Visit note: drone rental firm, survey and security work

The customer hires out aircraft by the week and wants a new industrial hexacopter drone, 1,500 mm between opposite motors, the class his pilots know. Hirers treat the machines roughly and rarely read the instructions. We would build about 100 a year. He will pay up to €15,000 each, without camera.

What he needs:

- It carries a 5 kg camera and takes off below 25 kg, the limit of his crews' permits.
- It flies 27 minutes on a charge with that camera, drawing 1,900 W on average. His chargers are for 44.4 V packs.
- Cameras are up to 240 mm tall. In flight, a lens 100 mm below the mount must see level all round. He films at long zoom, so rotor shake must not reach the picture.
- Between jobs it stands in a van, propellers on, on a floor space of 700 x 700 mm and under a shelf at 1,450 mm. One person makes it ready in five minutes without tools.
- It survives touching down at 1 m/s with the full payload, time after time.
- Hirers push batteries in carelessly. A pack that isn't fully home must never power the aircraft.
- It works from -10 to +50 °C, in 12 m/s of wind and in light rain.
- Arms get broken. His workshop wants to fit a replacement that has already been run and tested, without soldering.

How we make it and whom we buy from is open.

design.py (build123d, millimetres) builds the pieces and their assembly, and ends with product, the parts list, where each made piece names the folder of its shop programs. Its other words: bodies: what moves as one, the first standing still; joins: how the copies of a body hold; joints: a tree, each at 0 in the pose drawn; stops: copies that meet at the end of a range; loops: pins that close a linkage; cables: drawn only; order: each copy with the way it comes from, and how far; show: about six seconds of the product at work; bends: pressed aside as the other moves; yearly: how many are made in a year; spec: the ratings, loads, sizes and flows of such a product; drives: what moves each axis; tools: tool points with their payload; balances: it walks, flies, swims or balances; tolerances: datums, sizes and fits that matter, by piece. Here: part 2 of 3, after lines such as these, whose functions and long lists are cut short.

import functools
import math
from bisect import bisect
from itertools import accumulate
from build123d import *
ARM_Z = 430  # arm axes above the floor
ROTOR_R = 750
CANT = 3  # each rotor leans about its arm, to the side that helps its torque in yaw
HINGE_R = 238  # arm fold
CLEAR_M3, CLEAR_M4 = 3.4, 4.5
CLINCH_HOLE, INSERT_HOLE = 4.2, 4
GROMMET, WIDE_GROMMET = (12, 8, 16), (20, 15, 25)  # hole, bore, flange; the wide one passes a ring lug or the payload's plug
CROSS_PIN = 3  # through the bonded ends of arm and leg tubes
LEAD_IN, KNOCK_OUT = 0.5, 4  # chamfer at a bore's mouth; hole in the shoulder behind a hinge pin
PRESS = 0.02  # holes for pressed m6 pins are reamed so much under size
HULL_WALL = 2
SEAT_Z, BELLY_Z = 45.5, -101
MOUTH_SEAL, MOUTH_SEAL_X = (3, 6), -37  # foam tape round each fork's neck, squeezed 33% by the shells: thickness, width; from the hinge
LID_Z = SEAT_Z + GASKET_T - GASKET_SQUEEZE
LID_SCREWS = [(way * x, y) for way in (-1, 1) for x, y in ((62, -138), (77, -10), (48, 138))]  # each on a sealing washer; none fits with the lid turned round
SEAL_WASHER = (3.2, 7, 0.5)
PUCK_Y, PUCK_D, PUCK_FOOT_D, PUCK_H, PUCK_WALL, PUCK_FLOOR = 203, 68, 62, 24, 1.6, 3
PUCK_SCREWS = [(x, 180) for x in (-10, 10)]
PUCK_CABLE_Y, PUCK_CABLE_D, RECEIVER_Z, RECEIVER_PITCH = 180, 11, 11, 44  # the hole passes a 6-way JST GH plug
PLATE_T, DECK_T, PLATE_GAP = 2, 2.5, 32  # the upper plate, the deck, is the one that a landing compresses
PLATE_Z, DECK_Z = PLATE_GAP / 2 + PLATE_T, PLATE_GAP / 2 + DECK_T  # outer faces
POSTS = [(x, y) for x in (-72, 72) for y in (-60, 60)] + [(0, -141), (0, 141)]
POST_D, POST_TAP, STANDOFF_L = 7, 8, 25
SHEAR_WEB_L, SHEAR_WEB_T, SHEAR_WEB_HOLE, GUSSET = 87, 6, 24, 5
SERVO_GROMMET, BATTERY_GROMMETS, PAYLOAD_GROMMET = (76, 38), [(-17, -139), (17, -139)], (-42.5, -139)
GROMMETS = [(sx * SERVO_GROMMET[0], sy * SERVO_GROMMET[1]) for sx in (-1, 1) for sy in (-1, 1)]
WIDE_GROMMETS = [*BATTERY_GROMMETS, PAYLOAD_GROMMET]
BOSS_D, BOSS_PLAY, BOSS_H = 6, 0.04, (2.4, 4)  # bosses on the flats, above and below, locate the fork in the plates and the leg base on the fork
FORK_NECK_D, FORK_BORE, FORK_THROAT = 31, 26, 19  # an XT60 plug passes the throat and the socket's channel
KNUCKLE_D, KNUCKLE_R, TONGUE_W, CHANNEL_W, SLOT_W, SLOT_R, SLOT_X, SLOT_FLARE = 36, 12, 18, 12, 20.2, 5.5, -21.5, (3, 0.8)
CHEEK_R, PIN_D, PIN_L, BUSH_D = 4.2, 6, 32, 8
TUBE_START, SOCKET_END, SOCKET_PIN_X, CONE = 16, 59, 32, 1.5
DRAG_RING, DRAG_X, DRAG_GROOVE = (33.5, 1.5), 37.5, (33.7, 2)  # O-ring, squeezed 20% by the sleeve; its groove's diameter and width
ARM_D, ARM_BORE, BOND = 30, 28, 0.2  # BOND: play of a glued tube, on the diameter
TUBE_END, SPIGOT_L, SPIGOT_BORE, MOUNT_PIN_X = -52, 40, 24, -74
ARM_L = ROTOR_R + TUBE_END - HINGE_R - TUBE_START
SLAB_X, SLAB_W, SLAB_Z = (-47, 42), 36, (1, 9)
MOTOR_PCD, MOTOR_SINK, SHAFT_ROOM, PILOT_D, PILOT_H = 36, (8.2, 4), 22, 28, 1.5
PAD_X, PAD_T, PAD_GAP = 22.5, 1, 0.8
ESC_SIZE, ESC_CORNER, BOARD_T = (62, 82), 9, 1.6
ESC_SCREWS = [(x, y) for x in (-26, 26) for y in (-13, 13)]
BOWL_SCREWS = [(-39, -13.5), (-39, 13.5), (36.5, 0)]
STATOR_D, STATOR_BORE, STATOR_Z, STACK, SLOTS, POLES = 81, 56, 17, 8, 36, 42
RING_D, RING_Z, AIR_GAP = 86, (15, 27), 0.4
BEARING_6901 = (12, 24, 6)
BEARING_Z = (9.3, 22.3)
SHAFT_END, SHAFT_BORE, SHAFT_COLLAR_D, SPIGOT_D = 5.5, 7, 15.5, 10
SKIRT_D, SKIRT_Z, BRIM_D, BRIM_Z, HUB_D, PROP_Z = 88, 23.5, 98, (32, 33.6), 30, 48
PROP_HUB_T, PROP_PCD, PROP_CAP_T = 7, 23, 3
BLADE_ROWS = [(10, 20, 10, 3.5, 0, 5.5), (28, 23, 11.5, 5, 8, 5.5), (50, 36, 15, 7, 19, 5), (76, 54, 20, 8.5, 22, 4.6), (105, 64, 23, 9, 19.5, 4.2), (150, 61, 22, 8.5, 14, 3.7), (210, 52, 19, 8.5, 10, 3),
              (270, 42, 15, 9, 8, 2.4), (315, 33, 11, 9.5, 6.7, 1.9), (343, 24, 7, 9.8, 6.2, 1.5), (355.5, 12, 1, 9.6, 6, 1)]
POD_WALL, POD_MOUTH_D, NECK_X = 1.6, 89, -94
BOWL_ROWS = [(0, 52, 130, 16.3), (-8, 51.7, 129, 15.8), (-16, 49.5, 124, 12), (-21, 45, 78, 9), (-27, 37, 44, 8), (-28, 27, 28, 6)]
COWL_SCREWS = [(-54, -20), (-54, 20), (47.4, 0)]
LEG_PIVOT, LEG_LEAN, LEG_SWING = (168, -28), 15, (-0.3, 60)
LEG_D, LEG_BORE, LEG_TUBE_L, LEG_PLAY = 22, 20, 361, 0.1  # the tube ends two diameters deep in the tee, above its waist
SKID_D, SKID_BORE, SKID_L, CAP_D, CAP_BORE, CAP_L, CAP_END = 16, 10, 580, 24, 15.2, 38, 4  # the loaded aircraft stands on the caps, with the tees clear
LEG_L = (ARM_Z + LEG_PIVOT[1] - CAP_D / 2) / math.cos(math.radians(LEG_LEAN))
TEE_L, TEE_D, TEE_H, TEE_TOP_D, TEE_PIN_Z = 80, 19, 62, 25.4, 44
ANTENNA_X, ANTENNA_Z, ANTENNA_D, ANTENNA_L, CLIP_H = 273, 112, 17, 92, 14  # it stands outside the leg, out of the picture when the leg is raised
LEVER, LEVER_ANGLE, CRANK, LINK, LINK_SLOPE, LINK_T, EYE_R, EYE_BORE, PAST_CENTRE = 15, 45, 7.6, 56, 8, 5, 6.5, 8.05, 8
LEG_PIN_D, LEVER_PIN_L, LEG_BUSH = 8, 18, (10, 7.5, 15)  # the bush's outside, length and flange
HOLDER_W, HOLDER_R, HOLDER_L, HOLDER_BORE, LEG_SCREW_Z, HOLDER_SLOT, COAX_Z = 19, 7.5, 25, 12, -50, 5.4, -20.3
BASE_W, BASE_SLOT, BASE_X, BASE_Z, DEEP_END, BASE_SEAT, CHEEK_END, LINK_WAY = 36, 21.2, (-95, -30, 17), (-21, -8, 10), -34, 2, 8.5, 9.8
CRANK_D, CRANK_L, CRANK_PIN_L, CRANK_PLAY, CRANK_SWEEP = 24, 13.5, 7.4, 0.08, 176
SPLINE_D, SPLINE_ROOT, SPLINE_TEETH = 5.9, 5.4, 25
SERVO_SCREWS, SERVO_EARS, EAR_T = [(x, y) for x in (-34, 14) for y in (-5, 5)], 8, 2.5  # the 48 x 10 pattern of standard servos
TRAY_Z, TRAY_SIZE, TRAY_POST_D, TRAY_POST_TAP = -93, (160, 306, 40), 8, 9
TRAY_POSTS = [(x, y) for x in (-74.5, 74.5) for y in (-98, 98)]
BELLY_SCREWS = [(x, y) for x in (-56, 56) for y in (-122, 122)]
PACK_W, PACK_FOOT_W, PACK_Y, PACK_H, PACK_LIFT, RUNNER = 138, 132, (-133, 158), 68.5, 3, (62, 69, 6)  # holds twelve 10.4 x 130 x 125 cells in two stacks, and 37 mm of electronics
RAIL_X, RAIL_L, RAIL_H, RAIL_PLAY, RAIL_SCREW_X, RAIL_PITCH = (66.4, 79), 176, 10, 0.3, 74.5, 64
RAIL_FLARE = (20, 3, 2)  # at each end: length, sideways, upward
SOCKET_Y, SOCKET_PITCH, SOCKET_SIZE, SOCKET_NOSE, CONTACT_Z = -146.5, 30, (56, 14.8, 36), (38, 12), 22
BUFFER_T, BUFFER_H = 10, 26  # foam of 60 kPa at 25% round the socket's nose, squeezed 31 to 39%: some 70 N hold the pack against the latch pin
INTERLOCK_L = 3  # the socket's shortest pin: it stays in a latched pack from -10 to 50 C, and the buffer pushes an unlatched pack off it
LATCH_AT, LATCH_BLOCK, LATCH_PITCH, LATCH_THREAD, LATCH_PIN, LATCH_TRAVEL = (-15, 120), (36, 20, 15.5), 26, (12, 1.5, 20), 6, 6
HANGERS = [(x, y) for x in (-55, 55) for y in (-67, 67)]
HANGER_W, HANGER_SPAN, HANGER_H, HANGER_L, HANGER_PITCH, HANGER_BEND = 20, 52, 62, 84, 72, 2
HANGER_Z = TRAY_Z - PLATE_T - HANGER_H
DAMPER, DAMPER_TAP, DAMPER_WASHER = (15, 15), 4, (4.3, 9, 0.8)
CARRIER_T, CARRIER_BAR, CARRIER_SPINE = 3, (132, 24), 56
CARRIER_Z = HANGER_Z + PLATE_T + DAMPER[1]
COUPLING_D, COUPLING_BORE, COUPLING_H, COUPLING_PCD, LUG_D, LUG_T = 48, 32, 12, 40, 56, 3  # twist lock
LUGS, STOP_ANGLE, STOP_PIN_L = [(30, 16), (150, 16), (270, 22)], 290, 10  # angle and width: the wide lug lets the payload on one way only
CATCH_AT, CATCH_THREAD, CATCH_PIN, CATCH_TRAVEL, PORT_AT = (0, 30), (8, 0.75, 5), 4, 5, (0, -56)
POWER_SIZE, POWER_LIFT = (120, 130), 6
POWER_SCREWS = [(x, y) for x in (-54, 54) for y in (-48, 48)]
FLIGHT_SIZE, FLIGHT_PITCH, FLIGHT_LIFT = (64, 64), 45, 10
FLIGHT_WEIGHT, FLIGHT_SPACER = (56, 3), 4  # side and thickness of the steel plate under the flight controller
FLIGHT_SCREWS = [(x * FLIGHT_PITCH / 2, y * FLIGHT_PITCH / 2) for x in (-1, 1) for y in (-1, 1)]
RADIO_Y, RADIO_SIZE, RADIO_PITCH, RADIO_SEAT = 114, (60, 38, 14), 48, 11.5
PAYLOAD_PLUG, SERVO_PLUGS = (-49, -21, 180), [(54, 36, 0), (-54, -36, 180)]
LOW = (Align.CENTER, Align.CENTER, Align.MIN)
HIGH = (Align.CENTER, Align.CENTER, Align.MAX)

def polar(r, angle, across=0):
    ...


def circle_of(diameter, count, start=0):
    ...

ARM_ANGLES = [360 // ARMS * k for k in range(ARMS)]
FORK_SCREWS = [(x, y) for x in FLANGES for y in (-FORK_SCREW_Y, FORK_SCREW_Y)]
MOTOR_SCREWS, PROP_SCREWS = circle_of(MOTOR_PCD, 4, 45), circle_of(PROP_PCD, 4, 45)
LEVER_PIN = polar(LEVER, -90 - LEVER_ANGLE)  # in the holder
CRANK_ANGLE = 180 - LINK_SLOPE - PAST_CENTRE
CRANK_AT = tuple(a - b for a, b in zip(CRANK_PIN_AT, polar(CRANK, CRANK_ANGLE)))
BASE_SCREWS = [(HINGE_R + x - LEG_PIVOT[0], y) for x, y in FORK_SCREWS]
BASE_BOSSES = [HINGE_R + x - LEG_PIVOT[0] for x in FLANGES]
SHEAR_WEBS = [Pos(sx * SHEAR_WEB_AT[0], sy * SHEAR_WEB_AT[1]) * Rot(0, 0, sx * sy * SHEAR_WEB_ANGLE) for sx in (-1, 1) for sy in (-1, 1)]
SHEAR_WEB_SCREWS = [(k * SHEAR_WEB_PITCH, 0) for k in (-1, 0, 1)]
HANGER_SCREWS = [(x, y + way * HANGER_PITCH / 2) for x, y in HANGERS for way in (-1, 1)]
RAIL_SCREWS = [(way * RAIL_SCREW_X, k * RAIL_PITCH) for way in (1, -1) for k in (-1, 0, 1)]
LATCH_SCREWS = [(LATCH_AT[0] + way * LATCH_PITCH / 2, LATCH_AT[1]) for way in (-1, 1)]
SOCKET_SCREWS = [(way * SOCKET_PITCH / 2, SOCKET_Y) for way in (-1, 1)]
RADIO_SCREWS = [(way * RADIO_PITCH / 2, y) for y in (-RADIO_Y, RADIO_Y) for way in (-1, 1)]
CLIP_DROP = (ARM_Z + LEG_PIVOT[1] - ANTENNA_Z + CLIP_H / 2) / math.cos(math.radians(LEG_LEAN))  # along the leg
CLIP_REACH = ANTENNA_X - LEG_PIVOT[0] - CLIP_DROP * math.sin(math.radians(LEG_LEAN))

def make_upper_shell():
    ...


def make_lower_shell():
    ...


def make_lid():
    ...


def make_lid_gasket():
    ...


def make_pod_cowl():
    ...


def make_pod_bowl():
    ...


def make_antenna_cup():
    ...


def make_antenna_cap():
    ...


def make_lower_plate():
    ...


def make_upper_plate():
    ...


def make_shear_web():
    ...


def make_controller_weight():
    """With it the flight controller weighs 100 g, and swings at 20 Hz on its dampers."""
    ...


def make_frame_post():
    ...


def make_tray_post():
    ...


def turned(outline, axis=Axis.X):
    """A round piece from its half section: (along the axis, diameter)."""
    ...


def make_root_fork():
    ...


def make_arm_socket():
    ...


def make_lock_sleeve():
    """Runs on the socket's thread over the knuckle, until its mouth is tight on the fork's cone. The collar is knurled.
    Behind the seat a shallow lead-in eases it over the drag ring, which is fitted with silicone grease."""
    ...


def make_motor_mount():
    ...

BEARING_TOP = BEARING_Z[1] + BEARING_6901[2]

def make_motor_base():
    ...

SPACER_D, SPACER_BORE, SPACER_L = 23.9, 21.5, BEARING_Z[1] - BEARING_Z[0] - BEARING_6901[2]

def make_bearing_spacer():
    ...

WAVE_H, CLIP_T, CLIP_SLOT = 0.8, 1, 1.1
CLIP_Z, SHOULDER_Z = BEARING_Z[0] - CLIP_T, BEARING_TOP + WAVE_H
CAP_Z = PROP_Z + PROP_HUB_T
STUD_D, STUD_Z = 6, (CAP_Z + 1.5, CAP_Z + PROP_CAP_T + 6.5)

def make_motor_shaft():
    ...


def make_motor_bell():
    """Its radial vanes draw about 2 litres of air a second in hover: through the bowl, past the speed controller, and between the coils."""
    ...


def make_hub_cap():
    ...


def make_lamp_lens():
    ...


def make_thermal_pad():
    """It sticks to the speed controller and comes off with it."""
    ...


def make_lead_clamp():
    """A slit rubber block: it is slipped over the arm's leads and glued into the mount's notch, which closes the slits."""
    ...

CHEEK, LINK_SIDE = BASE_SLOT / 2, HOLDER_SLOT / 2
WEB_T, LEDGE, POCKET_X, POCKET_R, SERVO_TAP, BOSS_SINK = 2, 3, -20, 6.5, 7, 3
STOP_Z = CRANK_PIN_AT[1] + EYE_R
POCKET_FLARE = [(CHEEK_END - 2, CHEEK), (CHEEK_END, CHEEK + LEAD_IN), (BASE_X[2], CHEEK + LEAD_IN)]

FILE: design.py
def base_outline():
    with BuildSketch() as outline:
        Polygon((BASE_X[0], -LEDGE), (BASE_X[1], -LEDGE), (BASE_X[1], -BASE_W / 2), (BASE_X[2], -BASE_W / 2), (BASE_X[2], BASE_W / 2), (BASE_X[0], BASE_W / 2), align=None)
        fillet(outline.vertices().sort_by_distance((BASE_X[1], -LEDGE))[0], 5.5)
    return outline.sketch


def make_leg_base():
    outline = base_outline()
    with BuildPart() as base:
        with BuildSketch(Plane.XY.offset(BASE_Z[1])):
            add(outline)
        extrude(amount=BASE_Z[2] - BASE_Z[1])
        with Locations((BASE_X[0], LINK_SIDE, BASE_Z[0])):  # the cheek is deeper where it carries crank and servo
            Box(DEEP_END - BASE_X[0], BASE_W / 2 - LINK_SIDE, BASE_Z[1] - BASE_Z[0], align=Align.MIN)
        with Locations((CHEEK_END, 0, BASE_SEAT)):  # the outer screws' seats
            Box(BASE_X[2], BASE_W, BASE_SEAT - BASE_Z[1], align=(Align.MIN, Align.CENTER, Align.MAX), mode=Mode.SUBTRACT)
        with Locations((0, -LINK_WAY, STOP_Z)):  # the link's way; its roof is the stop
            Box(-2 * BASE_X[0], LINK_WAY + LINK_SIDE, 30, align=(Align.CENTER, Align.MIN, Align.MAX), mode=Mode.SUBTRACT)
        with BuildSketch(Plane.XY.offset(BASE_Z[2] - WEB_T)):
            with Locations((POCKET_X, 0)):
                RectangleRounded(60, BASE_SLOT, POCKET_R, align=(Align.MIN, Align.CENTER))
            Polygon(*[(x, -y) for x, y in POCKET_FLARE], *POCKET_FLARE[::-1], align=None)
        extrude(amount=-30, mode=Mode.SUBTRACT)
        with Locations(Plane((0, 0, BASE_Z[1]), (1, 0, 0), (0, 0, -1))), Locations(BASE_SCREWS):
            CounterBoreHole(CLEAR_M3 / 2, 3, BASE_SEAT - BASE_Z[1])
        with BuildSketch(Plane.XY.offset(BASE_Z[2])):  # a hole and a notch for the fork's bosses
            with Locations((BASE_BOSSES[0], 0)):
                Circle(BOSS_D / 2)
            with Locations((BASE_BOSSES[1] + 4.5, 0)):
                SlotCenterToCenter(10, BOSS_D)
        extrude(amount=-BOSS_SINK, mode=Mode.SUBTRACT)
        with Locations(Plane((0, BASE_W / 2, 0), (1, 0, 0), (0, 1, 0))):
            Hole(KNOCK_OUT / 2)
            CounterSinkHole((LEG_PIN_D - PRESS) / 2, LEG_PIN_D / 2 + LEAD_IN, (BASE_W + PIN_L) / 2, 90)
        with Locations(Plane((CRANK_AT[0], BASE_W / 2, CRANK_AT[1]), (1, 0, 0), (0, 1, 0))):
            CounterSinkHole(CRANK_D / 2, CRANK_D / 2 + 0.4, BASE_W / 2 - LINK_SIDE, 90)
            with Locations(SERVO_SCREWS):
                Hole(1.5, SERVO_TAP)
    return base.part


HOLDER_SPIGOT = [(-HOLDER_L, LEG_BORE - LEG_PLAY), (-HOLDER_L - SPIGOT_L + 1, LEG_BORE - LEG_PLAY), (-HOLDER_L - SPIGOT_L, LEG_BORE - LEG_PLAY - 2)]
HOLDER_INSIDE = [(-HOLDER_L - SPIGOT_L, HOLDER_BORE), (-HOLDER_L - 4, HOLDER_BORE), (-HOLDER_L - 4, 5), (COAX_Z + 2, 5), (COAX_Z + 3.5, 0)]
HOLDER_FLOOR = LEVER_PIN[0] + EYE_R + 0.4


def holder_head():
    with BuildSketch() as head:
        with BuildLine():
            corner = (LEG_D / 2, -HOLDER_L)
            tangent = lambda point, centre, r, way: tuple(c + v for c, v in zip(centre, polar(r, math.degrees(math.atan2(point[1] - centre[1], point[0] - centre[0]) + way * math.acos(r / math.dist(point, centre))))))
            side = 180 - LEVER_ANGLE + math.degrees(math.asin((HOLDER_R - EYE_R - 0.5) / LEVER))
            on_eye = tuple(c + v for c, v in zip(LEVER_PIN, polar(EYE_R + 0.5, side)))
            start, end = tangent(corner, (0, 0), HOLDER_R, 1), tangent((-corner[0], corner[1]), LEVER_PIN, EYE_R + 0.5, -1)
            Polyline(end, (-corner[0], corner[1]), corner, start)
            ThreePointArc(start, (0, HOLDER_R), polar(HOLDER_R, side))
            Line(polar(HOLDER_R, side), on_eye)
            ThreePointArc(on_eye, (LEVER_PIN[0] - EYE_R - 0.5, LEVER_PIN[1]), end)
        make_face()
    return head.sketch


def make_leg_holder():
    """The leg slips on its spigot and comes off after two screws, so that the lower shell can be taken down."""
    head = holder_head()
    with BuildPart() as holder:
        with BuildSketch(Plane.XZ):
            add(head)
        extrude(amount=HOLDER_W / 2, both=True)
        for way in (1, -1):
            with Locations((0, way * HOLDER_W / 2, 0)), Locations(Rot(-90 * way, 0, 0)):
                CounterSinkHole(LEG_BUSH[0] / 2, LEG_BUSH[0] / 2 + LEAD_IN, HOLDER_W, 90)
                with Locations((LEVER_PIN[0], -way * LEVER_PIN[1])):
                    CounterSinkHole((LEG_PIN_D - PRESS) / 2, LEG_PIN_D / 2 + LEAD_IN, HOLDER_W, 90)
        add(turned([(-HOLDER_L, 0), *HOLDER_SPIGOT, (-HOLDER_L - SPIGOT_L, 0)], Axis.Z))
        add(turned([*HOLDER_INSIDE, (-HOLDER_L - SPIGOT_L, 0)], Axis.Z), mode=Mode.SUBTRACT)
        with BuildSketch(Plane.YZ.offset(HOLDER_FLOOR)):  # the link's slot
            with Locations((0, COAX_Z + 20)):
                SlotCenterToCenter(40, HOLDER_SLOT, rotation=90)
        extrude(amount=-20, mode=Mode.SUBTRACT)
        with Locations(Plane((HOLDER_FLOOR, 0, COAX_Z), z_dir=(-1, 0, 0))):
            Hole(2, -HOLDER_FLOOR)  # the antenna's cable
        with Locations((0, 0, LEG_SCREW_Z)):
            Cylinder(2, LEG_D, rotation=(90, 0, 0), mode=Mode.SUBTRACT)
    return holder.part


def spline_points(play=0):
    return [polar((SPLINE_ROOT if k % 2 else SPLINE_D) / 2 - play, 180 * k / SPLINE_TEETH) for k in range(2 * SPLINE_TEETH)]


EYE_CLIP_Z, EYE_GROOVE = LINK_T + 0.4, (6, 0.75)
CRANK_DRUM = [(-CRANK_L, CRANK_D - CRANK_PLAY - 0.6), (0.3 - CRANK_L, CRANK_D - CRANK_PLAY), (0, CRANK_D - CRANK_PLAY)]


def make_leg_crank():
    """A drum that runs greased in the base's hard-anodised bore, and carries the link close to its face. The bar is bought hardened and tempered, QT800."""
    with BuildPart() as crank:
        add(turned([(-CRANK_L, 0), *CRANK_DRUM, (0, 0)], Axis.Z))
        with Locations((CRANK, 0)):
            Cylinder(LEG_PIN_D / 2, CRANK_PIN_L, align=LOW)
        chamfer(crank.edges().sort_by(Axis.Z)[-1], 0.3)
        with BuildSketch(Plane.XY.offset(EYE_CLIP_Z)), Locations((CRANK, 0)):
            Circle(LEG_PIN_D)
            Circle(EYE_GROOVE[0] / 2, mode=Mode.SUBTRACT)
        extrude(amount=EYE_GROOVE[1], mode=Mode.SUBTRACT)
        with BuildSketch():
            Polygon(*spline_points(), align=None)  # the servo's 25-tooth spline
        extrude(amount=-CRANK_L, mode=Mode.SUBTRACT)
    return crank.part


def make_leg_link():
    """It carries the landing load in tension. The plate is bought hardened and tempered to 30 HRC; the eyes run greased."""
    with BuildPart() as link:
        with BuildSketch() as flat:
            Rectangle(LINK, LEG_PIN_D, align=(Align.MIN, Align.CENTER))
            with Locations((0, 0), (LINK, 0)):
                Circle(EYE_R)
            fillet(flat.vertices().filter_by(lambda v: abs(v.Y) > 1), 8)
            with Locations((0, 0), (LINK, 0)):
                Circle(EYE_BORE / 2, mode=Mode.SUBTRACT)
        extrude(amount=LINK_T)
    return link.part


TEE_FLOOR = LEG_L - HOLDER_L - LEG_TUBE_L
TEE_ROWS = [(0, TEE_L - 6, TEE_D - 0.6), (7, 62, 20), (16, 45, 25), (28, 34, 26), (44, 27.5, 25.8), (TEE_H, TEE_TOP_D, TEE_TOP_D - 0.2)]  # height, along the skid, across


def make_skid_tee():
    with BuildPart() as tee:
        for z, along, across in TEE_ROWS:
            with BuildSketch(Plane.XY.offset(z)):
                Ellipse(along / 2, across / 2, rotation=90)
        loft()
        Cylinder(TEE_D / 2, TEE_L, rotation=(90, 0, 0))
        Cylinder((SKID_D + BOND) / 2, TEE_L, rotation=(90, 0, 0), mode=Mode.SUBTRACT)
        with Locations((0, 0, TEE_FLOOR)):
            Cylinder((LEG_D + BOND) / 2, TEE_H, align=LOW, mode=Mode.SUBTRACT)
        with Locations((0, 0, TEE_PIN_Z)):
            Cylinder((CROSS_PIN + BOND) / 2, TEE_L, rotation=(0, 90, 0), mode=Mode.SUBTRACT)
    return tee.part


def make_skid_cap():
    with BuildPart() as cap:
        with Locations((0, 0, CAP_END)):
            Cylinder(CAP_D / 2, CAP_L, align=HIGH)
        fillet(cap.edges().sort_by(Axis.Z)[-1], 5)
        chamfer(cap.edges().sort_by(Axis.Z)[0], 1)
        Cylinder(CAP_BORE / 2, CAP_L, align=HIGH, mode=Mode.SUBTRACT)  # grips the tube
    return cap.part


def make_antenna_clip():
    """From the antenna's axis at the height of the arm: a cup, the arm, and a collar round the leg."""
    on_leg = Location((CLIP_REACH, 0, 0), (0, -LEG_LEAN, 0))
    with BuildPart() as clip:
        Cylinder(ANTENNA_D / 2, CLIP_H)
        fillet(clip.edges().sort_by(Axis.Z)[-1], 3)
        with Locations((CLIP_REACH / 2, 0, 0)):
            Cylinder(6.5, CLIP_REACH, rotation=(0, 90, 0))
        with Locations(on_leg):
            Cylinder(LEG_D / 2 + 1.6, CLIP_H + 4)
            Cylinder((LEG_D + BOND) / 2, 2 * CLIP_H, mode=Mode.SUBTRACT)
        with Locations((CLIP_REACH / 2, 0, 0)):
            Cylinder(2, CLIP_REACH, rotation=(0, 90, 0), mode=Mode.SUBTRACT)
        with Locations((0, 0, 4)):
            Cylinder(6.1, CLIP_H, align=HIGH, mode=Mode.SUBTRACT)
    return clip.part


# Battery bay and payload mount


def make_battery_tray():
    with BuildPart() as tray:
        with BuildSketch():
            RectangleRounded(*TRAY_SIZE)
            with GridLocations(30, 66, 3, 3):
                RectangleRounded(24, 56, 6, mode=Mode.SUBTRACT)
            for d, places in ((CLINCH_HOLE, HANGER_SCREWS + BELLY_SCREWS), (CLEAR_M4, TRAY_POSTS), (CLEAR_M3, RAIL_SCREWS + LATCH_SCREWS + SOCKET_SCREWS), (LATCH_THREAD[0] + 1, [LATCH_AT]), (WIDE_GROMMET[0], [PAYLOAD_GROMMET])):
                with Locations(places):
                    Circle(d / 2, mode=Mode.SUBTRACT)
        extrude(amount=PLATE_T)
    return tray.part


RAIL_PILOT, REBATE_X, REBATE_Z = 2.3, RUNNER[1] + RAIL_PLAY, RUNNER[2] + RAIL_PLAY


def flared(value, by):
    """Along the rail: a place, and a size that grows toward both ends."""
    end, start = RAIL_L / 2, RAIL_L / 2 - RAIL_FLARE[0]
    return [(-end, value + by), (-start, value), (start, value), (end, value + by)]


def make_battery_rail():
    """Its lip lies over the pack's runner; its flared mouth gathers the pack from anywhere in the bay."""
    plan = lambda x: [(RAIL_X[1], -RAIL_L / 2), (RAIL_X[1], RAIL_L / 2), *[(u, y) for y, u in flared(x, RAIL_FLARE[1])[::-1]]]
    with BuildPart() as rail:
        with BuildSketch():
            Polygon(*plan(RAIL_X[0]), align=None)
        extrude(amount=RAIL_H)
        with BuildSketch(Plane.YZ):
            Polygon((-RAIL_L / 2, 0), (RAIL_L / 2, 0), *flared(REBATE_Z, RAIL_FLARE[2])[::-1], align=None)
        extrude(amount=RAIL_X[1], mode=Mode.SUBTRACT)
        with BuildSketch():
            Polygon(*plan(REBATE_X), align=None)
        extrude(amount=RAIL_H)
        with Locations(RAIL_SCREWS[:3]):
            Cylinder(RAIL_PILOT / 2, RAIL_H, align=LOW, mode=Mode.SUBTRACT)
    return rail.part


def make_pack_buffer():
    with BuildPart() as buffer:
        with BuildSketch():
            RectangleRounded(SOCKET_SIZE[0], BUFFER_H, 3)
            RectangleRounded(SOCKET_NOSE[0] + 1, SOCKET_NOSE[1] + 1, 3.5, mode=Mode.SUBTRACT)
        extrude(amount=BUFFER_T)
    return buffer.part


def make_latch_block():
    with BuildPart() as block:
        with BuildSketch():
            RectangleRounded(*LATCH_BLOCK[:2], 3)
            Circle(LATCH_THREAD[0] / 2, mode=Mode.SUBTRACT)  # M12 x 1.5, for the index plunger
        extrude(amount=LATCH_BLOCK[2])
        with Locations((0, 0, LATCH_BLOCK[2])), GridLocations(LATCH_PITCH, 1, 2, 1):
            Hole(1.5, POST_TAP)
    return block.part


def make_payload_hanger():
    """A stirrup; its damper stands on its floor."""
    span, t = HANGER_SPAN / 2, PLATE_T
    with BuildPart() as hanger:
        with BuildSketch(Plane.YZ) as section:
            half = [(span, 0), (span, HANGER_H - t), (HANGER_L / 2, HANGER_H - t), (HANGER_L / 2, HANGER_H), (span - t, HANGER_H), (span - t, t)]
            Polygon(*half, *[(-y, z) for y, z in half[::-1]], align=None)
            for corners, radius in (((half[0], half[4]), HANGER_BEND + t), ((half[1], half[5]), HANGER_BEND)):
                fillet(section.vertices().filter_by(lambda v: any(math.dist((abs(v.X), v.Y), c) < 0.01 for c in corners)), radius)
        extrude(amount=HANGER_W / 2, both=True)
        Hole(CLEAR_M4 / 2)
        with GridLocations(1, HANGER_PITCH, 1, 2):
            Hole(CLEAR_M3 / 2)
    return hanger.part


COUPLING_SCREWS = [polar(COUPLING_PCD / 2, angle) for angle, _ in LUGS]
PORT_HOLE, COUPLING_TAP = 16.2, 7
STOP_PIN = Plane((*polar(LUG_D / 2, STOP_ANGLE), (LUG_T + COUPLING_H) / 2), z_dir=(*polar(1, STOP_ANGLE), 0))  # at its outer end


def make_payload_plate():
    with BuildPart() as plate:
        with BuildSketch() as flat:
            Rectangle(CARRIER_SPINE, 2 * HANGERS[-1][1])
            with GridLocations(1, 2 * HANGERS[-1][1], 1, 2):
                Rectangle(*CARRIER_BAR)
            fillet(flat.vertices(), 8)
            with Locations((0, -PORT_AT[1])):
                RectangleRounded(32, 22, 7, mode=Mode.SUBTRACT)
            for d, places in ((CLEAR_M4, HANGERS), (CLEAR_M3, COUPLING_SCREWS), (PORT_HOLE, [PORT_AT]), (CATCH_THREAD[0], [CATCH_AT]), (COUPLING_BORE - 4, [(0, 0)])):
                with Locations(places):
                    Circle(d / 2, mode=Mode.SUBTRACT)
        extrude(amount=CARRIER_T)
    return plate.part


def coupling_lugs():
    with BuildSketch() as lugs:
        for angle, width in LUGS:
            Rectangle(LUG_D, width, rotation=angle, align=(Align.MIN, Align.CENTER))
        Circle(LUG_D / 2, mode=Mode.INTERSECT)
        Circle(COUPLING_D / 2)
        fillet(lugs.vertices().filter_by(lambda v: abs(math.hypot(v.X, v.Y) - COUPLING_D / 2) < 0.01 and abs(v.Y) > 0.01), 2.2)
    return lugs.sketch


def make_payload_coupling():
    """The gimbal's ring goes on past three lugs and turns 60 degrees to the stop pin; then the catch drops into a 4.1 mm hole in the ring's top face."""
    lugs = coupling_lugs()
    with BuildPart() as coupling:
        Cylinder(COUPLING_D / 2, COUPLING_H, align=LOW)
        extrude(lugs, LUG_T, dir=(0, 0, 1))
        with Locations((0, 0, COUPLING_H)):
            Hole(COUPLING_BORE / 2)
            with Locations(COUPLING_SCREWS):
                Hole(1.5, COUPLING_TAP)
        with Locations(STOP_PIN):
            Cylinder((CROSS_PIN - PRESS) / 2, LUG_D / 4, align=HIGH, mode=Mode.SUBTRACT)
    return coupling.part


# Boards


def board(size, corner, holes, pegs=()):
    with BuildPart() as laminate:
        with BuildSketch():
            RectangleRounded(*size, corner)
            with Locations(holes):
                Circle(1.6, mode=Mode.SUBTRACT)
            for at in pegs:
                with Locations(at):
                    Circle(1.5, mode=Mode.SUBTRACT)
        extrude(amount=BOARD_T)
    return laminate.part


def make_power_board():
    return board(POWER_SIZE, 4, POWER_SCREWS, [(PAYLOAD_PLUG[0] - 5.82, PAYLOAD_PLUG[1] + way * 2.35) for way in (-1, 1)])  # the pegs of a Micro-Fit 43045 socket


def make_flight_controller():
    return board(FLIGHT_SIZE, 4, FLIGHT_SCREWS)


def make_speed_controller():
    return board(ESC_SIZE, ESC_CORNER, ESC_SCREWS)


# Bought units


def tube(d, bore, length, holes=()):
    """Roll-wrapped carbon tube along z. holes: diameter, place along it, angle round it, through both walls or one."""
    with BuildPart() as length_of_tube:
        Cylinder(d / 2, length, align=LOW)
        Hole(bore / 2)
        for hole, z, angle, both in holes:
            with Locations(Plane((0, 0, z), z_dir=(*polar(1, angle), 0))):
                Cylinder(hole / 2, 2 * d, align=Align.CENTER if both else LOW, mode=Mode.SUBTRACT)
    return length_of_tube.part


def arm_tube(cant):
    """Bought plain. It is bonded in a jig that sets the cant; once cured, it is drilled and reamed through the pin holes of socket and mount."""
    return tube(ARM_D, ARM_BORE, ARM_L, [(CROSS_PIN - PRESS, SOCKET_PIN_X - TUBE_START, 90, True), (CROSS_PIN - PRESS, ARM_L + MOUNT_PIN_X - TUBE_END, cant, True)])


def make_arm_tube_ccw():
    return arm_tube(CANT)


def make_arm_tube_cw():
    return arm_tube(-CANT)


def make_leg_tube():
    clip_z = LEG_L - TEE_FLOOR - CLIP_DROP - LEG_D / 2 * math.tan(math.radians(LEG_LEAN))
    return tube(LEG_D, LEG_BORE, LEG_TUBE_L, [(CROSS_PIN, TEE_PIN_Z - TEE_FLOOR, 0, True), (4.2, LEG_TUBE_L + HOLDER_L + LEG_SCREW_Z, 90, True), (5, clip_z, 0, False)])


def make_skid_tube():
    return tube(SKID_D, SKID_BORE, SKID_L)


def blade_section(r, chord, lead, height, angle, thick):
    """A cambered section across the blade, its leading edge toward +y."""
    def point(share, rise):
        y, z = polar(-share * chord, angle, rise * thick + 0.14 * chord * share * (1 - share) * min(angle / 6, 1))
        return r, lead + y, height + z

    upper = [point(*p) for p in ((0, 0), (0.06, 0.3), (0.3, 0.5), (0.65, 0.33), (1, 0.07))]
    lower = [point(*p) for p in ((1, -0.07), (0.65, -0.33), (0.3, -0.5), (0.06, -0.3), (0, 0))]
    return Wire([Edge.make_spline(upper), Edge.make_line(upper[-1], lower[0]), Edge.make_spline(lower)])


@functools.cache
def make_propeller_ccw():
    blade = Solid.make_loft([blade_section(*row) for row in BLADE_ROWS])
    with BuildPart() as propeller:
        Cylinder(HUB_D / 2, PROP_HUB_T, align=LOW)
        with PolarLocations(0, 2):
            add(blade)
        Hole(SPIGOT_D / 2)  # 10 mm spigot, four M3 on a 23 mm circle
        with Locations(PROP_SCREWS):
            Hole(1.6)
    return propeller.part


def make_propeller_cw():
    return mirror(make_propeller_ccw(), Plane.XZ)


def make_stator():
    yoke, shoe = STATOR_BORE / 2 + 2.5, STATOR_D / 2 - 1.2
    with BuildPart() as stator:
        with BuildSketch(Plane.XY.offset(STATOR_Z)):
            Circle(yoke)
            with PolarLocations(0, SLOTS):
                Polygon((yoke - 1, -1.3), (shoe, -1.3), (shoe, -2.8), (shoe + 1.1, -2.8), (shoe + 1.1, 2.8), (shoe, 2.8), (shoe, 1.3), (yoke - 1, 1.3), align=None)
            Circle(STATOR_BORE / 2, mode=Mode.SUBTRACT)
        extrude(amount=STACK)
        with Locations((0, 0, STATOR_Z + STACK / 2)), PolarLocations((yoke + shoe) / 2, SLOTS):
            Box(shoe - yoke - 1, 4.8, STACK + 5)  # coils
    return stator.part


def make_magnet_ring():
    inner, height = STATOR_D / 2 + AIR_GAP, RING_Z[1] - RING_Z[0]
    with BuildPart() as ring:
        with BuildSketch(Plane.XY.offset(RING_Z[0])):
            Circle(RING_D / 2)
            Circle(RING_D / 2 - 0.9, mode=Mode.SUBTRACT)
        extrude(amount=height)
        with Locations((0, 0, sum(RING_Z) / 2)), PolarLocations(inner, POLES):
            Box(1.5, 5, STACK + 1, align=(Align.MIN, Align.CENTER, Align.CENTER))
    return ring.part


def ring_of(bore, outside, height):
    with BuildPart() as ring:
        Cylinder(outside / 2, height, align=LOW)
        Hole(bore / 2)
    return ring.part


def make_bearing_inner():
    bore, _, width = BEARING_6901
    return turned([(0, bore), (0, 15.8), (width / 2 - 1.2, 15.8), (width / 2, 14.6), (width / 2 + 1.2, 15.8), (width, 15.8), (width, bore)], Axis.Z)


def make_bearing_outer():
    """With its seals and its row of balls, which runs in the inner ring's groove."""
    _, outside, width = BEARING_6901
    return turned([(0, outside), (width, outside), (width, 20.6), (width - 0.3, 20.6), (width - 0.3, 15.9), (width / 2 + 1.2, 15.9), (width / 2, 14.7), (width / 2 - 1.2, 15.9), (0.3, 15.9), (0.3, 20.6), (0, 20.6)], Axis.Z)


def make_wave_washer():
    t = 0.2
    crest = lambda r: Edge.make_spline([(*polar(r, a), (WAVE_H - t) / 2 * (1 + math.cos(math.radians(3 * a)))) for a in range(0, 360, 10)], periodic=True)
    with BuildPart() as washer:
        extrude(Face.make_surface_from_curves(crest(6.1), crest(9)), amount=t, dir=(0, 0, 1))
    return washer.part


def circlip(groove, gap):
    """DIN 471, sprung into its groove."""
    inner, back, lug = groove / 2, 1.8, 3.3
    with BuildPart() as ring:
        with BuildSketch():
            with Locations((0, 0.2 * back)):
                Circle(inner + 0.8 * back)
            with Locations((0, -0.6 * inner)):
                Rectangle(gap + 2 * lug, inner + lug, align=(Align.CENTER, Align.MAX))
            Circle(inner + lug, mode=Mode.INTERSECT)
            Circle(inner, mode=Mode.SUBTRACT)
            Rectangle(gap, 4 * inner, align=(Align.CENTER, Align.MAX), mode=Mode.SUBTRACT)
        extrude(amount=CLIP_T)
    return ring.part


def make_drag_ring():
    with BuildPart() as ring:
        Torus(sum(DRAG_RING) / 2, DRAG_RING[1] / 2)
    return ring.part


def make_e_clip():
    with BuildPart() as clip:
        Cylinder(6, 0.7, align=LOW)
        Hole(EYE_GROOVE[0] / 2)
        Box(12, 5.2, 2, align=(Align.MIN, Align.CENTER, Align.CENTER), mode=Mode.SUBTRACT)
    return clip.part


def flanged_bush(bore, outside, length, flange):
    return turned([(1, bore), (1, flange), (0, flange), (0, outside), (1.5 - length, outside), (1 - length, outside - 0.4), (1 - length, bore)], Axis.Z)


def make_servo_case():
    """A low-profile servo; the top of its case is z = 0."""
    with BuildPart() as case:
        with BuildSketch(), Locations((-10, 0)):
            RectangleRounded(40, 20, 2)
        extrude(amount=-26)
        with BuildSketch(Plane.XY.offset(-SERVO_EARS)):
            with Locations((-10, 0)):
                RectangleRounded(54, 18, 2)
            with Locations(SERVO_SCREWS):
                Circle(CLEAR_M3 / 2, mode=Mode.SUBTRACT)
        extrude(amount=-EAR_T)
        Cylinder(6.5, 1.5, align=LOW)
        Cylinder(SPLINE_D / 2 + 0.05, 12, mode=Mode.SUBTRACT)
    return case.part


def make_servo_output():
    with BuildPart() as output:
        with Locations((0, 0, -5.95)):
            Cylinder(SPLINE_D / 2, 7.55, align=LOW)
        with BuildSketch(Plane.XY.offset(1.6)):
            Polygon(*spline_points(0.01), align=None)
        extrude(amount=4.4)
    return output.part


def make_battery():
    """The smart pack in its hard case, as it lies on the tray: runners, a grip, its button and gauge in the tail, its contacts in the nose."""
    (front, back), top, shoulder = PACK_Y, PACK_LIFT + PACK_H, RAIL_H + 0.6
    with BuildPart() as pack:
        with BuildSketch(Plane.YZ):
            Polygon((front, PACK_LIFT), (back, PACK_LIFT), (back + 20, top), (front, top), align=None)
        extrude(amount=PACK_W / 2, both=True)
        chamfer(pack.edges().group_by(Axis.Z)[-1] + pack.edges().filter_by(Axis.Z), 2)
        with BuildSketch():  # it is narrower between the rails
            Polygon((PACK_FOOT_W / 2 - 3, front), (PACK_W, front), (PACK_W, back + 20), (PACK_FOOT_W / 2, back + 20), (PACK_FOOT_W / 2, front + 10), align=None)
            mirror(about=Plane.YZ)
        extrude(amount=shoulder, mode=Mode.SUBTRACT)
        with BuildSketch():  # pointed, to find the rails
            Polygon((RUNNER[0], front + 10), (PACK_FOOT_W / 2, front + 10), (RUNNER[1], front + 30), (RUNNER[1], -front - 5), (RUNNER[0], -front - 5), align=None)
            mirror(about=Plane.YZ)
        extrude(amount=RUNNER[2])
        with BuildSketch(Plane.YZ):  # a ramp that presses the latch pin down as the pack goes in
            Polygon((front, 0), (front + 30, 0), (front, 9), align=None)
        extrude(amount=PACK_W, both=True, mode=Mode.SUBTRACT)
        with BuildSketch(Plane.YZ), Locations((back - 10, top - 32)):  # the grip: four fingers hook 8 mm behind its lip
            Polygon((0, 0), (40, 0), (40, 20), (20, 20), (20, 28), (4, 28), (0, 20), align=None)
        extrude(amount=44, both=True, mode=Mode.SUBTRACT)
        with Locations(Plane((0, back + 5.1, 20), (1, 0, 0), (0, PACK_H, -20))):
            with Locations((-30, 0)):
                Cylinder(7, 3)
            with Locations((14, 0)), GridLocations(12, 1, 4, 1):
                Box(8, 3, 1.5)
        with Locations((*LATCH_AT, 0)):
            Cylinder(LATCH_PIN / 2 + 0.4, PACK_LIFT + LATCH_TRAVEL + 1, align=LOW, mode=Mode.SUBTRACT)
        for x, z, d, length in CONTACTS:
            with Locations((x, front, z)):
                Cylinder(d / 2, 2 * length + 2, rotation=(90, 0, 0), mode=Mode.SUBTRACT)
    return pack.part


# x, z, diameter, length: two poles, three pins for the pack's data, and a short pin, the last to meet, without which the pack doesn't switch on
CONTACTS = [(-12, CONTACT_Z, 6, 12), (12, CONTACT_Z, 6, 12), (-2.5, CONTACT_Z - 2.5, 1.5, 7), (2.5, CONTACT_Z - 2.5, 1.5, 7), (-2.5, CONTACT_Z + 2.5, 1.5, 7), (2.5, CONTACT_Z + 2.5, 1.5, INTERLOCK_L)]


def make_battery_socket():
    """Its nose, which carries the contacts and stops the pack, floats 1 mm each way in its case."""
    with BuildPart() as socket:
        Box(*SOCKET_SIZE, align=LOW)
        with BuildSketch(Plane.XZ), Locations((0, CONTACT_Z)):
            RectangleRounded(*SOCKET_NOSE, 3)
        extrude(amount=SOCKET_Y - PACK_Y[0])
        for x, z, d, length in CONTACTS:
            with Locations((x, PACK_Y[0] - SOCKET_Y, z)):
                Cylinder(d / 2, 2 * length, rotation=(90, 0, 0))
        with GridLocations(SOCKET_PITCH, 1, 2, 1):
            Cylinder(1.5, 8, align=LOW, mode=Mode.SUBTRACT)
    return socket.part

def plunger_body(thread, pin, flats, height):
    d, pitch, length = thread
    with BuildPart() as body:
        Cylinder(d / 2, length, align=HIGH)
        chamfer(body.edges().group_by(Axis.Z)[0], 0.6 * pitch)
        with BuildSketch():
            RegularPolygon(flats / 2, 6, major_radius=False)
        extrude(amount=height)
        Hole(pin / 2 + 0.03)
    return body.part


def plunger_pin(pin, tip, low, knob, height):
    """tip, low: the pin's end and the knob's underside, from the body's seat."""
    return turned([(tip, 0), (tip, 0.84 * pin), (tip + 0.08 * pin, pin), (low, pin),
                   *[(low + rise * height, wide * knob) for rise, wide in ((0, 0.62), (0.28, 0.66), (0.55, 0.94), (0.65, 1), (0.77, 0.92), (0.94, 0.55), (1, 0))]], Axis.Z)


def damper(d, height, thread, depth):
    """Rubber between two tapped plates."""
    with BuildPart() as mount:
        add(turned([(0, 0), (0, d), (1.5, d), (height / 2, 0.85 * d), (height - 1.5, d), (height, d), (height, 0)], Axis.Z))
        with Locations(Plane.XY.offset(height), -Plane.XY):
            Hole(thread / 2, depth)
    return mount.part


def make_payload_socket():
    """GX16 panel socket: flange on z = 0, thread and mouth toward +z."""
    return turned([(-12, 0), (-12, 9), (-7.5, 9), (-7.5, 16), (-2.5, 16), (-2.5, 19), (0, 19), (0, 16), (11.5, 16), (11.5, 13.2), (2, 13.2), (2, 0)], Axis.Z)


def make_radio():
    length, width, height = RADIO_SIZE
    with BuildPart() as radio:
        with BuildSketch():
            RectangleRounded(length, width, 3)
        extrude(amount=height)
        with Locations((0, 0, height)), GridLocations(5, 1, 9, 1):
            Box(2.5, width, 3, align=HIGH, mode=Mode.SUBTRACT)  # fins
        with Locations((0, 0, 6)), GridLocations(length, 1, 2, 1):
            Cylinder(3, 8, rotation=(0, 90, 0))  # antenna socket and keyed plug
        with Locations((0, 0, height)), GridLocations(RADIO_PITCH, 1, 2, 1):
            CounterBoreHole(CLEAR_M3 / 2, 3.2, height - RADIO_SEAT)
    return radio.part


def make_satellite_receiver():
    with BuildPart() as receiver:
        Cylinder(28, BOARD_T, align=LOW)
        Box(25, 25, BOARD_T + 6, align=LOW)  # ceramic patch
        with GridLocations(RECEIVER_PITCH, 1, 2, 1):
            Hole(1.25)
    return receiver.part


def make_leg_antenna():
    with BuildPart() as antenna:
        Cylinder(ANTENNA_D / 2, ANTENNA_L, align=HIGH)
        fillet(antenna.edges().sort_by(Axis.Z)[0], 3)
        Cylinder(6, 5, align=LOW)
    return antenna.part


def grommet_of(hole, bore, flange):
    """Pushed in from one side, until its tapered lip springs out behind the plate."""
    return turned([(2, bore), (2, flange - 2.4), (0.8, flange), (0, flange), (0, hole), (-PLATE_T, hole), (-PLATE_T, hole + 1.2), (-PLATE_T - 0.4, hole + 1.2), (-PLATE_T - 2, hole - 1), (-PLATE_T - 2, bore)], Axis.Z)


# Standard fasteners


def socket_screw(d, length, head):
    """head: its half section above the bearing face."""
    with BuildPart() as screw:
        add(turned([(-length, 0), (-length, 0.77 * d), (0.12 * d - length, d), (0, d), *head, (head[-1][0], 0)], Axis.Z))
        with BuildSketch(Plane.XY.offset(head[-1][0])):
            RegularPolygon(d / 3, 6, major_radius=False)
        extrude(amount=-0.35 * d, mode=Mode.SUBTRACT)
    return screw.part


def button_screw(d, length):
    return socket_screw(d, length, [(0, 1.9 * d), (0.08 * d, 1.9 * d), (0.3 * d, 1.6 * d), (0.55 * d, 0.85 * d)])


def cap_screw(d, length):
    return socket_screw(d, length, [(0, 5.5), (0.9 * d, 5.5), (d, 5)])


def tapping_screw(d, length):
    with BuildPart() as screw:
        add(turned([(-length, 0), (-length, 0.2 * d), (0.8 * d - length, d), (0, d), (0, 1.9 * d), (0.48 * d, 1.9 * d), (0.83 * d, 1.25 * d), (0.83 * d, 0)], Axis.Z))
        with Locations((0, 0, 0.83 * d)), PolarLocations(0, 2, angular_range=180):
            Box(d, 0.2 * d, 0.4 * d, align=HIGH, mode=Mode.SUBTRACT)
    return screw.part


def dowel(d, length):
    return turned([(0, 0), (0, 0.8 * d), (0.1 * d, d), (length - 0.1 * d, d), (length, 0.8 * d), (length, 0)], Axis.Z)


def hexagon(flats, height, bore):
    with BuildPart() as nut:
        with BuildSketch():
            RegularPolygon(flats / 2, 6, major_radius=False)
            Circle(bore / 2, mode=Mode.SUBTRACT)
        extrude(amount=height)
    return nut.part


def make_dome_nut():
    with BuildPart() as nut:
        add(hexagon(10, 4.8, STUD_D))
        add(turned([(4.8, 0), (4.8, 9.5), (7.25, 9.5), (9.6, 8.2), (11.4, 4.8), (12, 0)], Axis.Z))
        Cylinder(STUD_D / 2, 7.2, align=LOW, mode=Mode.SUBTRACT)
    return nut.part


def standoff(length, depth):
    """M3, with a 6 mm stud below."""
    with BuildPart() as pillar:
        with BuildSketch():
            RegularPolygon(2.75, 6, major_radius=False)
        extrude(amount=length)
        Cylinder(1.5, 6, align=HIGH)
        with Locations((0, 0, length)):
            Hole(1.5, depth)
    return pillar.part


def make_insert():
    return turned([(0, 3), (0, INSERT_HOLE), (-6, INSERT_HOLE), (-6, 3)], Axis.Z)


def make_clinch_nut():
    return turned([(-0.9, 3), (-0.9, CLINCH_HOLE), (0, CLINCH_HOLE), (0, 6.3), (1.5, 6.3), (1.5, 3)], Axis.Z)


# Places

HULL = Pos(0, 0, ARM_Z)
FLIP = Rot(180, 0, 0)
ROOTS = [HULL * Rot(0, 0, a) * Pos(HINGE_R, 0, 0) for a in ARM_ANGLES]
PODS = [root * Pos(ROTOR_R - HINGE_R, 0, 0) * Rot(CANT * (-1) ** k, 0, 0) for k, root in enumerate(ROOTS)]
SIDES = [Rot(0, 0, a) for a in (0, 180)]
PIVOTS = [HULL * side * Pos(LEG_PIVOT[0], 0, LEG_PIVOT[1]) for side in SIDES]
LEGS = [pivot * Rot(0, -LEG_LEAN, 0) for pivot in PIVOTS]
FEET = [leg * Pos(0, 0, -LEG_L) for leg in LEGS]
ANTENNAS = [side * Pos(ANTENNA_X, 0, ANTENNA_Z) * Rot(0, 180, 0) for side in SIDES]  # upside down, each on its clip
SERVOS = [pivot * Pos(CRANK_AT[0], BASE_W / 2, CRANK_AT[1]) * Rot(90, 0, 0) for pivot in PIVOTS]
CRANK_TURN = Rot(0, 0, CRANK_ANGLE)
CRANKS = [servo * Pos(0, 0, BASE_W / 2 - LINK_SIDE - 0.1) * CRANK_TURN for servo in SERVOS]
TRAY, PUCK = HULL * Pos(0, 0, TRAY_Z), HULL * Pos(0, PUCK_Y, SEAT_Z)
POWER_Z, WEIGHT_Z = POWER_LIFT - PLATE_GAP / 2, DECK_Z + FLIGHT_LIFT
FLIGHT_Z = WEIGHT_Z + FLIGHT_WEIGHT[1] + FLIGHT_SPACER
WEBS = [HULL * web for web in SHEAR_WEBS]
PLUNGER = TRAY * Pos(*LATCH_AT, -PLATE_T - LATCH_BLOCK[2]) * FLIP
PORT = HULL * Pos(0, 0, CARRIER_Z)
CATCH = PORT * Pos(*CATCH_AT, CARRIER_T)
CORNER_ROOTS = [root for k, root in enumerate(ROOTS) if k % 3]


def down(frames, points, z):
    """Places for screws that point down from this height."""
    return [frame * Pos(x, y, z) for frame in frames for x, y in points]


def up(frames, points, z):
    return [place * FLIP for place in down(frames, points, z)]


def across(frames, y):
    """On both sides of a hinge, facing outward."""
    return [frame * Pos(0, way * y, 0) * Rot(-90 * way, 0, 0) for frame in frames for way in (1, -1)]


def centred(frame, length):
    """For a pin or tube that lies along y."""
    return frame * Pos(0, length / 2, 0) * Rot(90, 0, 0)


if __name__ == "__main__":
    m3x6, m3x8, m3x12, m3x16 = (button_screw(3, length) for length in (6, 8, 12, 16))
    m4x6, m4x8, m4x10 = (button_screw(4, length) for length in (6, 8, 10))
    cap_m3x16, tapping_small, tapping_large = cap_screw(3, 16), tapping_screw(2.2, 9.5), tapping_screw(2.9, 9.5)
    arm_pin, socket_pin, mount_pin = dowel(PIN_D, PIN_L), dowel(CROSS_PIN, 35), dowel(CROSS_PIN, ARM_D)
    leg_pin, lever_pin, tee_pin = dowel(LEG_PIN_D, PIN_L), dowel(LEG_PIN_D, LEVER_PIN_L), dowel(CROSS_PIN, 24)
    arm_bush, leg_bush = flanged_bush(PIN_D, BUSH_D, 4, 12), flanged_bush(LEG_PIN_D, *LEG_BUSH)
    drag_ring, seal_washer, damper_washer = make_drag_ring(), ring_of(*SEAL_WASHER), ring_of(*DAMPER_WASHER)
    mouth_seal = ring_of(FORK_NECK_D + 0.04, FORK_NECK_D + 2 * MOUTH_SEAL[0], MOUTH_SEAL[1])
    shaft_circlip, e_clip, wave_washer = circlip(11.5, 3.3), make_e_clip(), make_wave_washer()
    clinch_nut, insert, dome_nut, grommet, wide_grommet = make_clinch_nut(), make_insert(), make_dome_nut(), grommet_of(*GROMMET), grommet_of(*WIDE_GROMMET)
    pillar, (board_spacer, servo_spacer, flight_spacer) = standoff(STANDOFF_L, 7), (ring_of(3.2, 6, length) for length in (POWER_LIFT, SERVO_EARS, FLIGHT_SPACER))
    payload_damper, flight_damper = damper(*DAMPER, 4, DAMPER_TAP), damper(8, FLIGHT_LIFT, 3, 4.2)
    frame_post, shear_web, tray_post, rail, hanger, radio = make_frame_post(), make_shear_web(), make_tray_post(), make_battery_rail(), make_payload_hanger(), make_radio()
    fork, socket, sleeve, mount, lead_clamp = make_root_fork(), make_arm_socket(), make_lock_sleeve(), make_motor_mount(), make_lead_clamp()
    tube_ccw, tube_cw, propeller_ccw, propeller_cw = make_arm_tube_ccw(), make_arm_tube_cw(), make_propeller_ccw(), make_propeller_cw()
    motor_base, spacer, shaft, bell, hub_cap = make_motor_base(), make_bearing_spacer(), make_motor_shaft(), make_motor_bell(), make_hub_cap()
    stator, magnet_ring, inner_ring, outer_ring = make_stator(), make_magnet_ring(), make_bearing_inner(), make_bearing_outer()
    cowl, bowl, lens, thermal_pad, controller = make_pod_cowl(), make_pod_bowl(), make_lamp_lens(), make_thermal_pad(), make_speed_controller()
    leg_base, holder, crank, link, servo_case, servo_output = make_leg_base(), make_leg_holder(), make_leg_crank(), make_leg_link(), make_servo_case(), make_servo_output()
    leg_tube, tee, skid, skid_cap, antenna_clip, antenna = make_leg_tube(), make_skid_tee(), make_skid_tube(), make_skid_cap(), make_antenna_clip(), make_leg_antenna()

    assembly = Compound(children=[
        HULL * Pos(0, 0, -PLATE_Z) * make_lower_plate(),  # Lower plate-1
        HULL * Pos(0, 0, PLATE_GAP / 2) * make_upper_plate(),  # Upper plate-1
        *[place * frame_post for place in down([HULL], POSTS, -PLATE_GAP / 2)],  # Frame post
        *[place * m3x8 for place in up([HULL], POSTS, -PLATE_Z)],  # Frame post screw, thread lock
        *[centred(web, SHEAR_WEB_T) * shear_web for web in WEBS],  # Shear web
        *[place * m3x8 for place in up(WEBS, SHEAR_WEB_SCREWS, -PLATE_Z) + down(WEBS, SHEAR_WEB_SCREWS, DECK_Z)],  # Web screw, thread lock
        *[place * pillar for place in down([HULL], POSTS, DECK_Z)],  # Shell standoff
        *[place * grommet for place in down([HULL], GROMMETS, -PLATE_GAP / 2)],  # Grommet
        *[place * wide_grommet for place in down([HULL], WIDE_GROMMETS, -PLATE_GAP / 2) + down([TRAY], [PAYLOAD_GROMMET], 0)],  # Wide grommet
        *[root * fork for root in ROOTS],  # Root fork
        *[root * Pos(MOUTH_SEAL_X, 0, 0) * Rot(0, 90, 0) * mouth_seal for root in ROOTS],  # Mouth seal
        *[place * m3x8 for place in down(ROOTS, FORK_SCREWS, DECK_Z) + up(CORNER_ROOTS, FORK_SCREWS, -PLATE_Z)],  # Fork screw, thread lock
        *[place * clinch_nut for place in up([HULL], POWER_SCREWS, -PLATE_Z) + up([HULL], RADIO_SCREWS, PLATE_GAP / 2)],  # Plate nut
        *[place * board_spacer for place in down([HULL], POWER_SCREWS, -PLATE_GAP / 2)],  # Board spacer
        HULL * Pos(0, 0, POWER_Z) * make_power_board(),  # Power board-1
        *[place * m3x12 for place in down([HULL], POWER_SCREWS, POWER_Z + BOARD_T)],  # Power board screw, thread lock
        *[place * flight_damper for place in down([HULL], FLIGHT_SCREWS, DECK_Z)],  # Controller damper
        *[place * m3x6 for place in up([HULL], FLIGHT_SCREWS, PLATE_GAP / 2)],  # Controller screw, thread lock
        HULL * Pos(0, 0, WEIGHT_Z) * make_controller_weight(),  # Controller weight-1
        *[place * flight_spacer for place in down([HULL], FLIGHT_SCREWS, FLIGHT_Z - FLIGHT_SPACER)],  # Controller spacer
        HULL * Pos(0, 0, FLIGHT_Z) * make_flight_controller(),  # Flight controller-1
        *[place * m3x12 for place in down([HULL], FLIGHT_SCREWS, FLIGHT_Z + BOARD_T)],  # Flight controller screw, thread lock
        HULL * Pos(0, -RADIO_Y, DECK_Z) * radio,  # Video radio-1
        HULL * Pos(0, RADIO_Y, DECK_Z) * radio,  # Data radio-1
        *[place * m3x16 for place in down([HULL], RADIO_SCREWS, DECK_Z + RADIO_SEAT)],  # Radio screw, thread lock
        HULL * make_upper_shell(),  # Upper shell-1
        HULL * make_lower_shell(),  # Lower shell-1
        *[place * m3x8 for place in down([HULL], POSTS, SEAT_Z)],  # Shell screw, nylon patch
        *[place * m3x6 for place in up([TRAY], BELLY_SCREWS, -PLATE_T - HULL_WALL)],  # Belly screw, nylon patch
        *[place * insert for place in down([HULL], LID_SCREWS, SEAT_Z)],  # Lid insert
        HULL * Pos(0, 0, SEAT_Z) * make_lid_gasket(),  # Lid gasket-1
        HULL * Pos(0, 0, LID_Z) * make_lid(),  # Lid-1
        *[place * seal_washer for place in down([HULL], LID_SCREWS, SEAT_Z + HULL_WALL)],  # Lid washer
        *[place * m3x8 for place in down([HULL], LID_SCREWS, SEAT_Z + HULL_WALL + SEAL_WASHER[2])],  # Lid screw, nylon patch
        PUCK * make_antenna_cup(),  # Antenna cup-1
        PUCK * Pos(0, 0, PUCK_H) * make_antenna_cap(),  # Antenna cap-1
        PUCK * Pos(0, 0, RECEIVER_Z) * make_satellite_receiver(),  # Satellite receiver-1
        *[place * tapping_small for place in down([PUCK], circle_of(RECEIVER_PITCH, 2), RECEIVER_Z + BOARD_T)],  # Receiver screw
        *[place * tapping_large for place in up([HULL], PUCK_SCREWS, SEAT_Z - HULL_WALL)],  # Cup screw
        *[place * tray_post for place in down([TRAY], TRAY_POSTS, 0)],  # Tray post
        *[place * m4x8 for place in down([HULL], TRAY_POSTS, -PLATE_GAP / 2) + up([TRAY], TRAY_POSTS, -PLATE_T)],  # Tray screw, thread lock
        TRAY * Pos(0, 0, -PLATE_T) * make_battery_tray(),  # Battery tray-1
        *[place * clinch_nut for place in down([TRAY], HANGER_SCREWS + BELLY_SCREWS, 0)],  # Tray nut
        *[TRAY * side * rail for side in SIDES],  # Battery rail
        *[place * tapping_large for place in up([TRAY], RAIL_SCREWS, -PLATE_T)],  # Rail screw
        TRAY * Pos(0, SOCKET_Y, 0) * make_battery_socket(),  # Battery socket-1
        TRAY * Pos(0, SOCKET_Y + SOCKET_SIZE[1] / 2, CONTACT_Z) * Rot(-90, 0, 0) * make_pack_buffer(),  # Pack buffer-1
        *[place * m3x8 for place in up([TRAY], SOCKET_SCREWS, -PLATE_T)],  # Socket screw, thread lock
        TRAY * Pos(*LATCH_AT, -PLATE_T - LATCH_BLOCK[2]) * make_latch_block(),  # Latch block-1
        *[place * m3x8 for place in down([TRAY], LATCH_SCREWS, 0)],  # Latch screw, thread lock
        PLUNGER * plunger_body(LATCH_THREAD, LATCH_PIN, 14, 7),  # Latch body-1
        PLUNGER * plunger_pin(LATCH_PIN, -LATCH_THREAD[2] - LATCH_TRAVEL, 7.3, 25, 24),  # Latch pin-1
        TRAY * make_battery(),  # Battery-1
        *[place * hanger for place in down([HULL], HANGERS, HANGER_Z)],  # Payload hanger
        *[place * m3x6 for place in up([TRAY], HANGER_SCREWS, -2 * PLATE_T)],  # Hanger screw, thread lock
        *[place * payload_damper for place in down([HULL], HANGERS, HANGER_Z + PLATE_T)],  # Payload damper
        *[place * damper_washer for place in up([HULL], HANGERS, HANGER_Z)],  # Damper washer
        *[place * m4x6 for place in up([HULL], HANGERS, HANGER_Z - DAMPER_WASHER[2]) + down([PORT], HANGERS, CARRIER_T)],  # Damper screw, thread lock
        PORT * make_payload_plate(),  # Payload plate-1
        PORT * Pos(0, 0, -COUPLING_H) * make_payload_coupling(),  # Payload coupling-1
        *[place * m3x8 for place in down([PORT], COUPLING_SCREWS, CARRIER_T)],  # Coupling screw, thread lock
        PORT * Pos(0, 0, -COUPLING_H) * STOP_PIN.location * FLIP * dowel(CROSS_PIN, STOP_PIN_L),  # Stop pin-1
        CATCH * plunger_body(CATCH_THREAD, CATCH_PIN, 10, 3),  # Catch body-1
        CATCH * plunger_pin(CATCH_PIN, -CATCH_THREAD[2] - CATCH_TRAVEL, 3.3, 21, 13),  # Catch pin-1
        PORT * Pos(*PORT_AT, CARRIER_T) * FLIP * make_payload_socket(),  # Payload socket-1
        PORT * Pos(*PORT_AT) * FLIP * hexagon(18, 2, 16),  # Payload socket nut-1
        *[root * socket for root in ROOTS],  # Arm socket
        *[place * arm_bush for place in across(ROOTS, TONGUE_W / 2)],  # Arm bush
        *[centred(root, PIN_L) * arm_pin for root in ROOTS],  # Arm hinge pin
        *[centred(root * Pos(SOCKET_PIN_X, 0, 0), 35) * socket_pin for root in ROOTS],  # Socket pin
        *[root * Pos(DRAG_X, 0, 0) * Rot(0, 90, 0) * drag_ring for root in ROOTS],  # Drag ring
        *[root * sleeve for root in ROOTS],  # Lock sleeve
        *[root * Pos(TUBE_START, 0, 0) * Rot(0, 90, 0) * tube_ccw for root in ROOTS[::2]],  # Arm tube CCW
        *[root * Pos(TUBE_START, 0, 0) * Rot(0, 90, 0) * tube_cw for root in ROOTS[1::2]],  # Arm tube CW
        *[pod * mount for pod in PODS],  # Motor mount
        *[pod * Pos(TUBE_END, 0, 0) * Plane.YZ.location * lead_clamp for pod in PODS],  # Lead clamp
        *[pod * Pos(MOUNT_PIN_X, 0, -ARM_D / 2) * mount_pin for pod in PODS],  # Mount pin
        *[pod * motor_base for pod in PODS],  # Motor base
        *[place * m4x10 for place in up(PODS, MOTOR_SCREWS, SLAB_Z[0] + MOTOR_SINK[1])],  # Motor screw, thread lock
        *[pod * stator for pod in PODS],  # Motor stator
        *[pod * Pos(0, 0, z) * outer_ring for pod in PODS for z in BEARING_Z],  # Bearing outer ring
        *[pod * Pos(0, 0, z) * inner_ring for pod in PODS for z in BEARING_Z],  # Bearing inner ring
        *[pod * Pos(0, 0, BEARING_Z[1] - SPACER_L) * spacer for pod in PODS],  # Bearing spacer
        *[pod * shaft for pod in PODS],  # Motor shaft
        *[pod * bell for pod in PODS],  # Motor bell
        *[pod * magnet_ring for pod in PODS],  # Magnet ring
        *[pod * Pos(0, 0, BEARING_TOP) * wave_washer for pod in PODS],  # Wave washer
        *[pod * Pos(0, 0, CLIP_Z) * shaft_circlip for pod in PODS],  # Shaft circlip
        *[pod * Pos(0, 0, PROP_Z) * Rot(0, 0, 90) * propeller_ccw for pod in PODS[::2]],  # Propeller CCW
        *[pod * Pos(0, 0, PROP_Z) * Rot(0, 0, 90) * propeller_cw for pod in PODS[1::2]],  # Propeller CW
        *[pod * Pos(0, 0, CAP_Z) * hub_cap for pod in PODS],  # Hub cap
        *[place * m3x16 for place in down(PODS, PROP_SCREWS, CAP_Z + PROP_CAP_T)],  # Hub screw, thread lock
        *[pod * Pos(0, 0, CAP_Z + PROP_CAP_T) * dome_nut for pod in PODS],  # Hub nut, thread lock
        *[pod * Pos(0, 0, SLAB_Z[0] + PAD_GAP - PAD_T) * thermal_pad for pod in PODS],  # Thermal pad
        *[pod * Pos(0, 0, SLAB_Z[0]) * FLIP * controller for pod in PODS],  # Speed controller
        *[place * m3x8 for place in up(PODS, ESC_SCREWS, SLAB_Z[0] - BOARD_T)],  # Speed controller screw, thread lock
        *[pod * cowl for pod in PODS],  # Pod cowl
        *[pod * bowl for pod in PODS],  # Pod bowl
        *[pod * Pos(0, 0, BOWL_ROWS[-1][0] + POD_WALL) * lens for pod in PODS],  # Lamp lens
        *[place * m3x8 for place in up(PODS, BOWL_SCREWS, SLAB_Z[0] - 2)],  # Bowl screw, thread lock
        *[place * tapping_small for place in up(PODS, COWL_SCREWS, -2)],  # Cowl screw
        *[pivot * leg_base for pivot in PIVOTS],  # Leg base
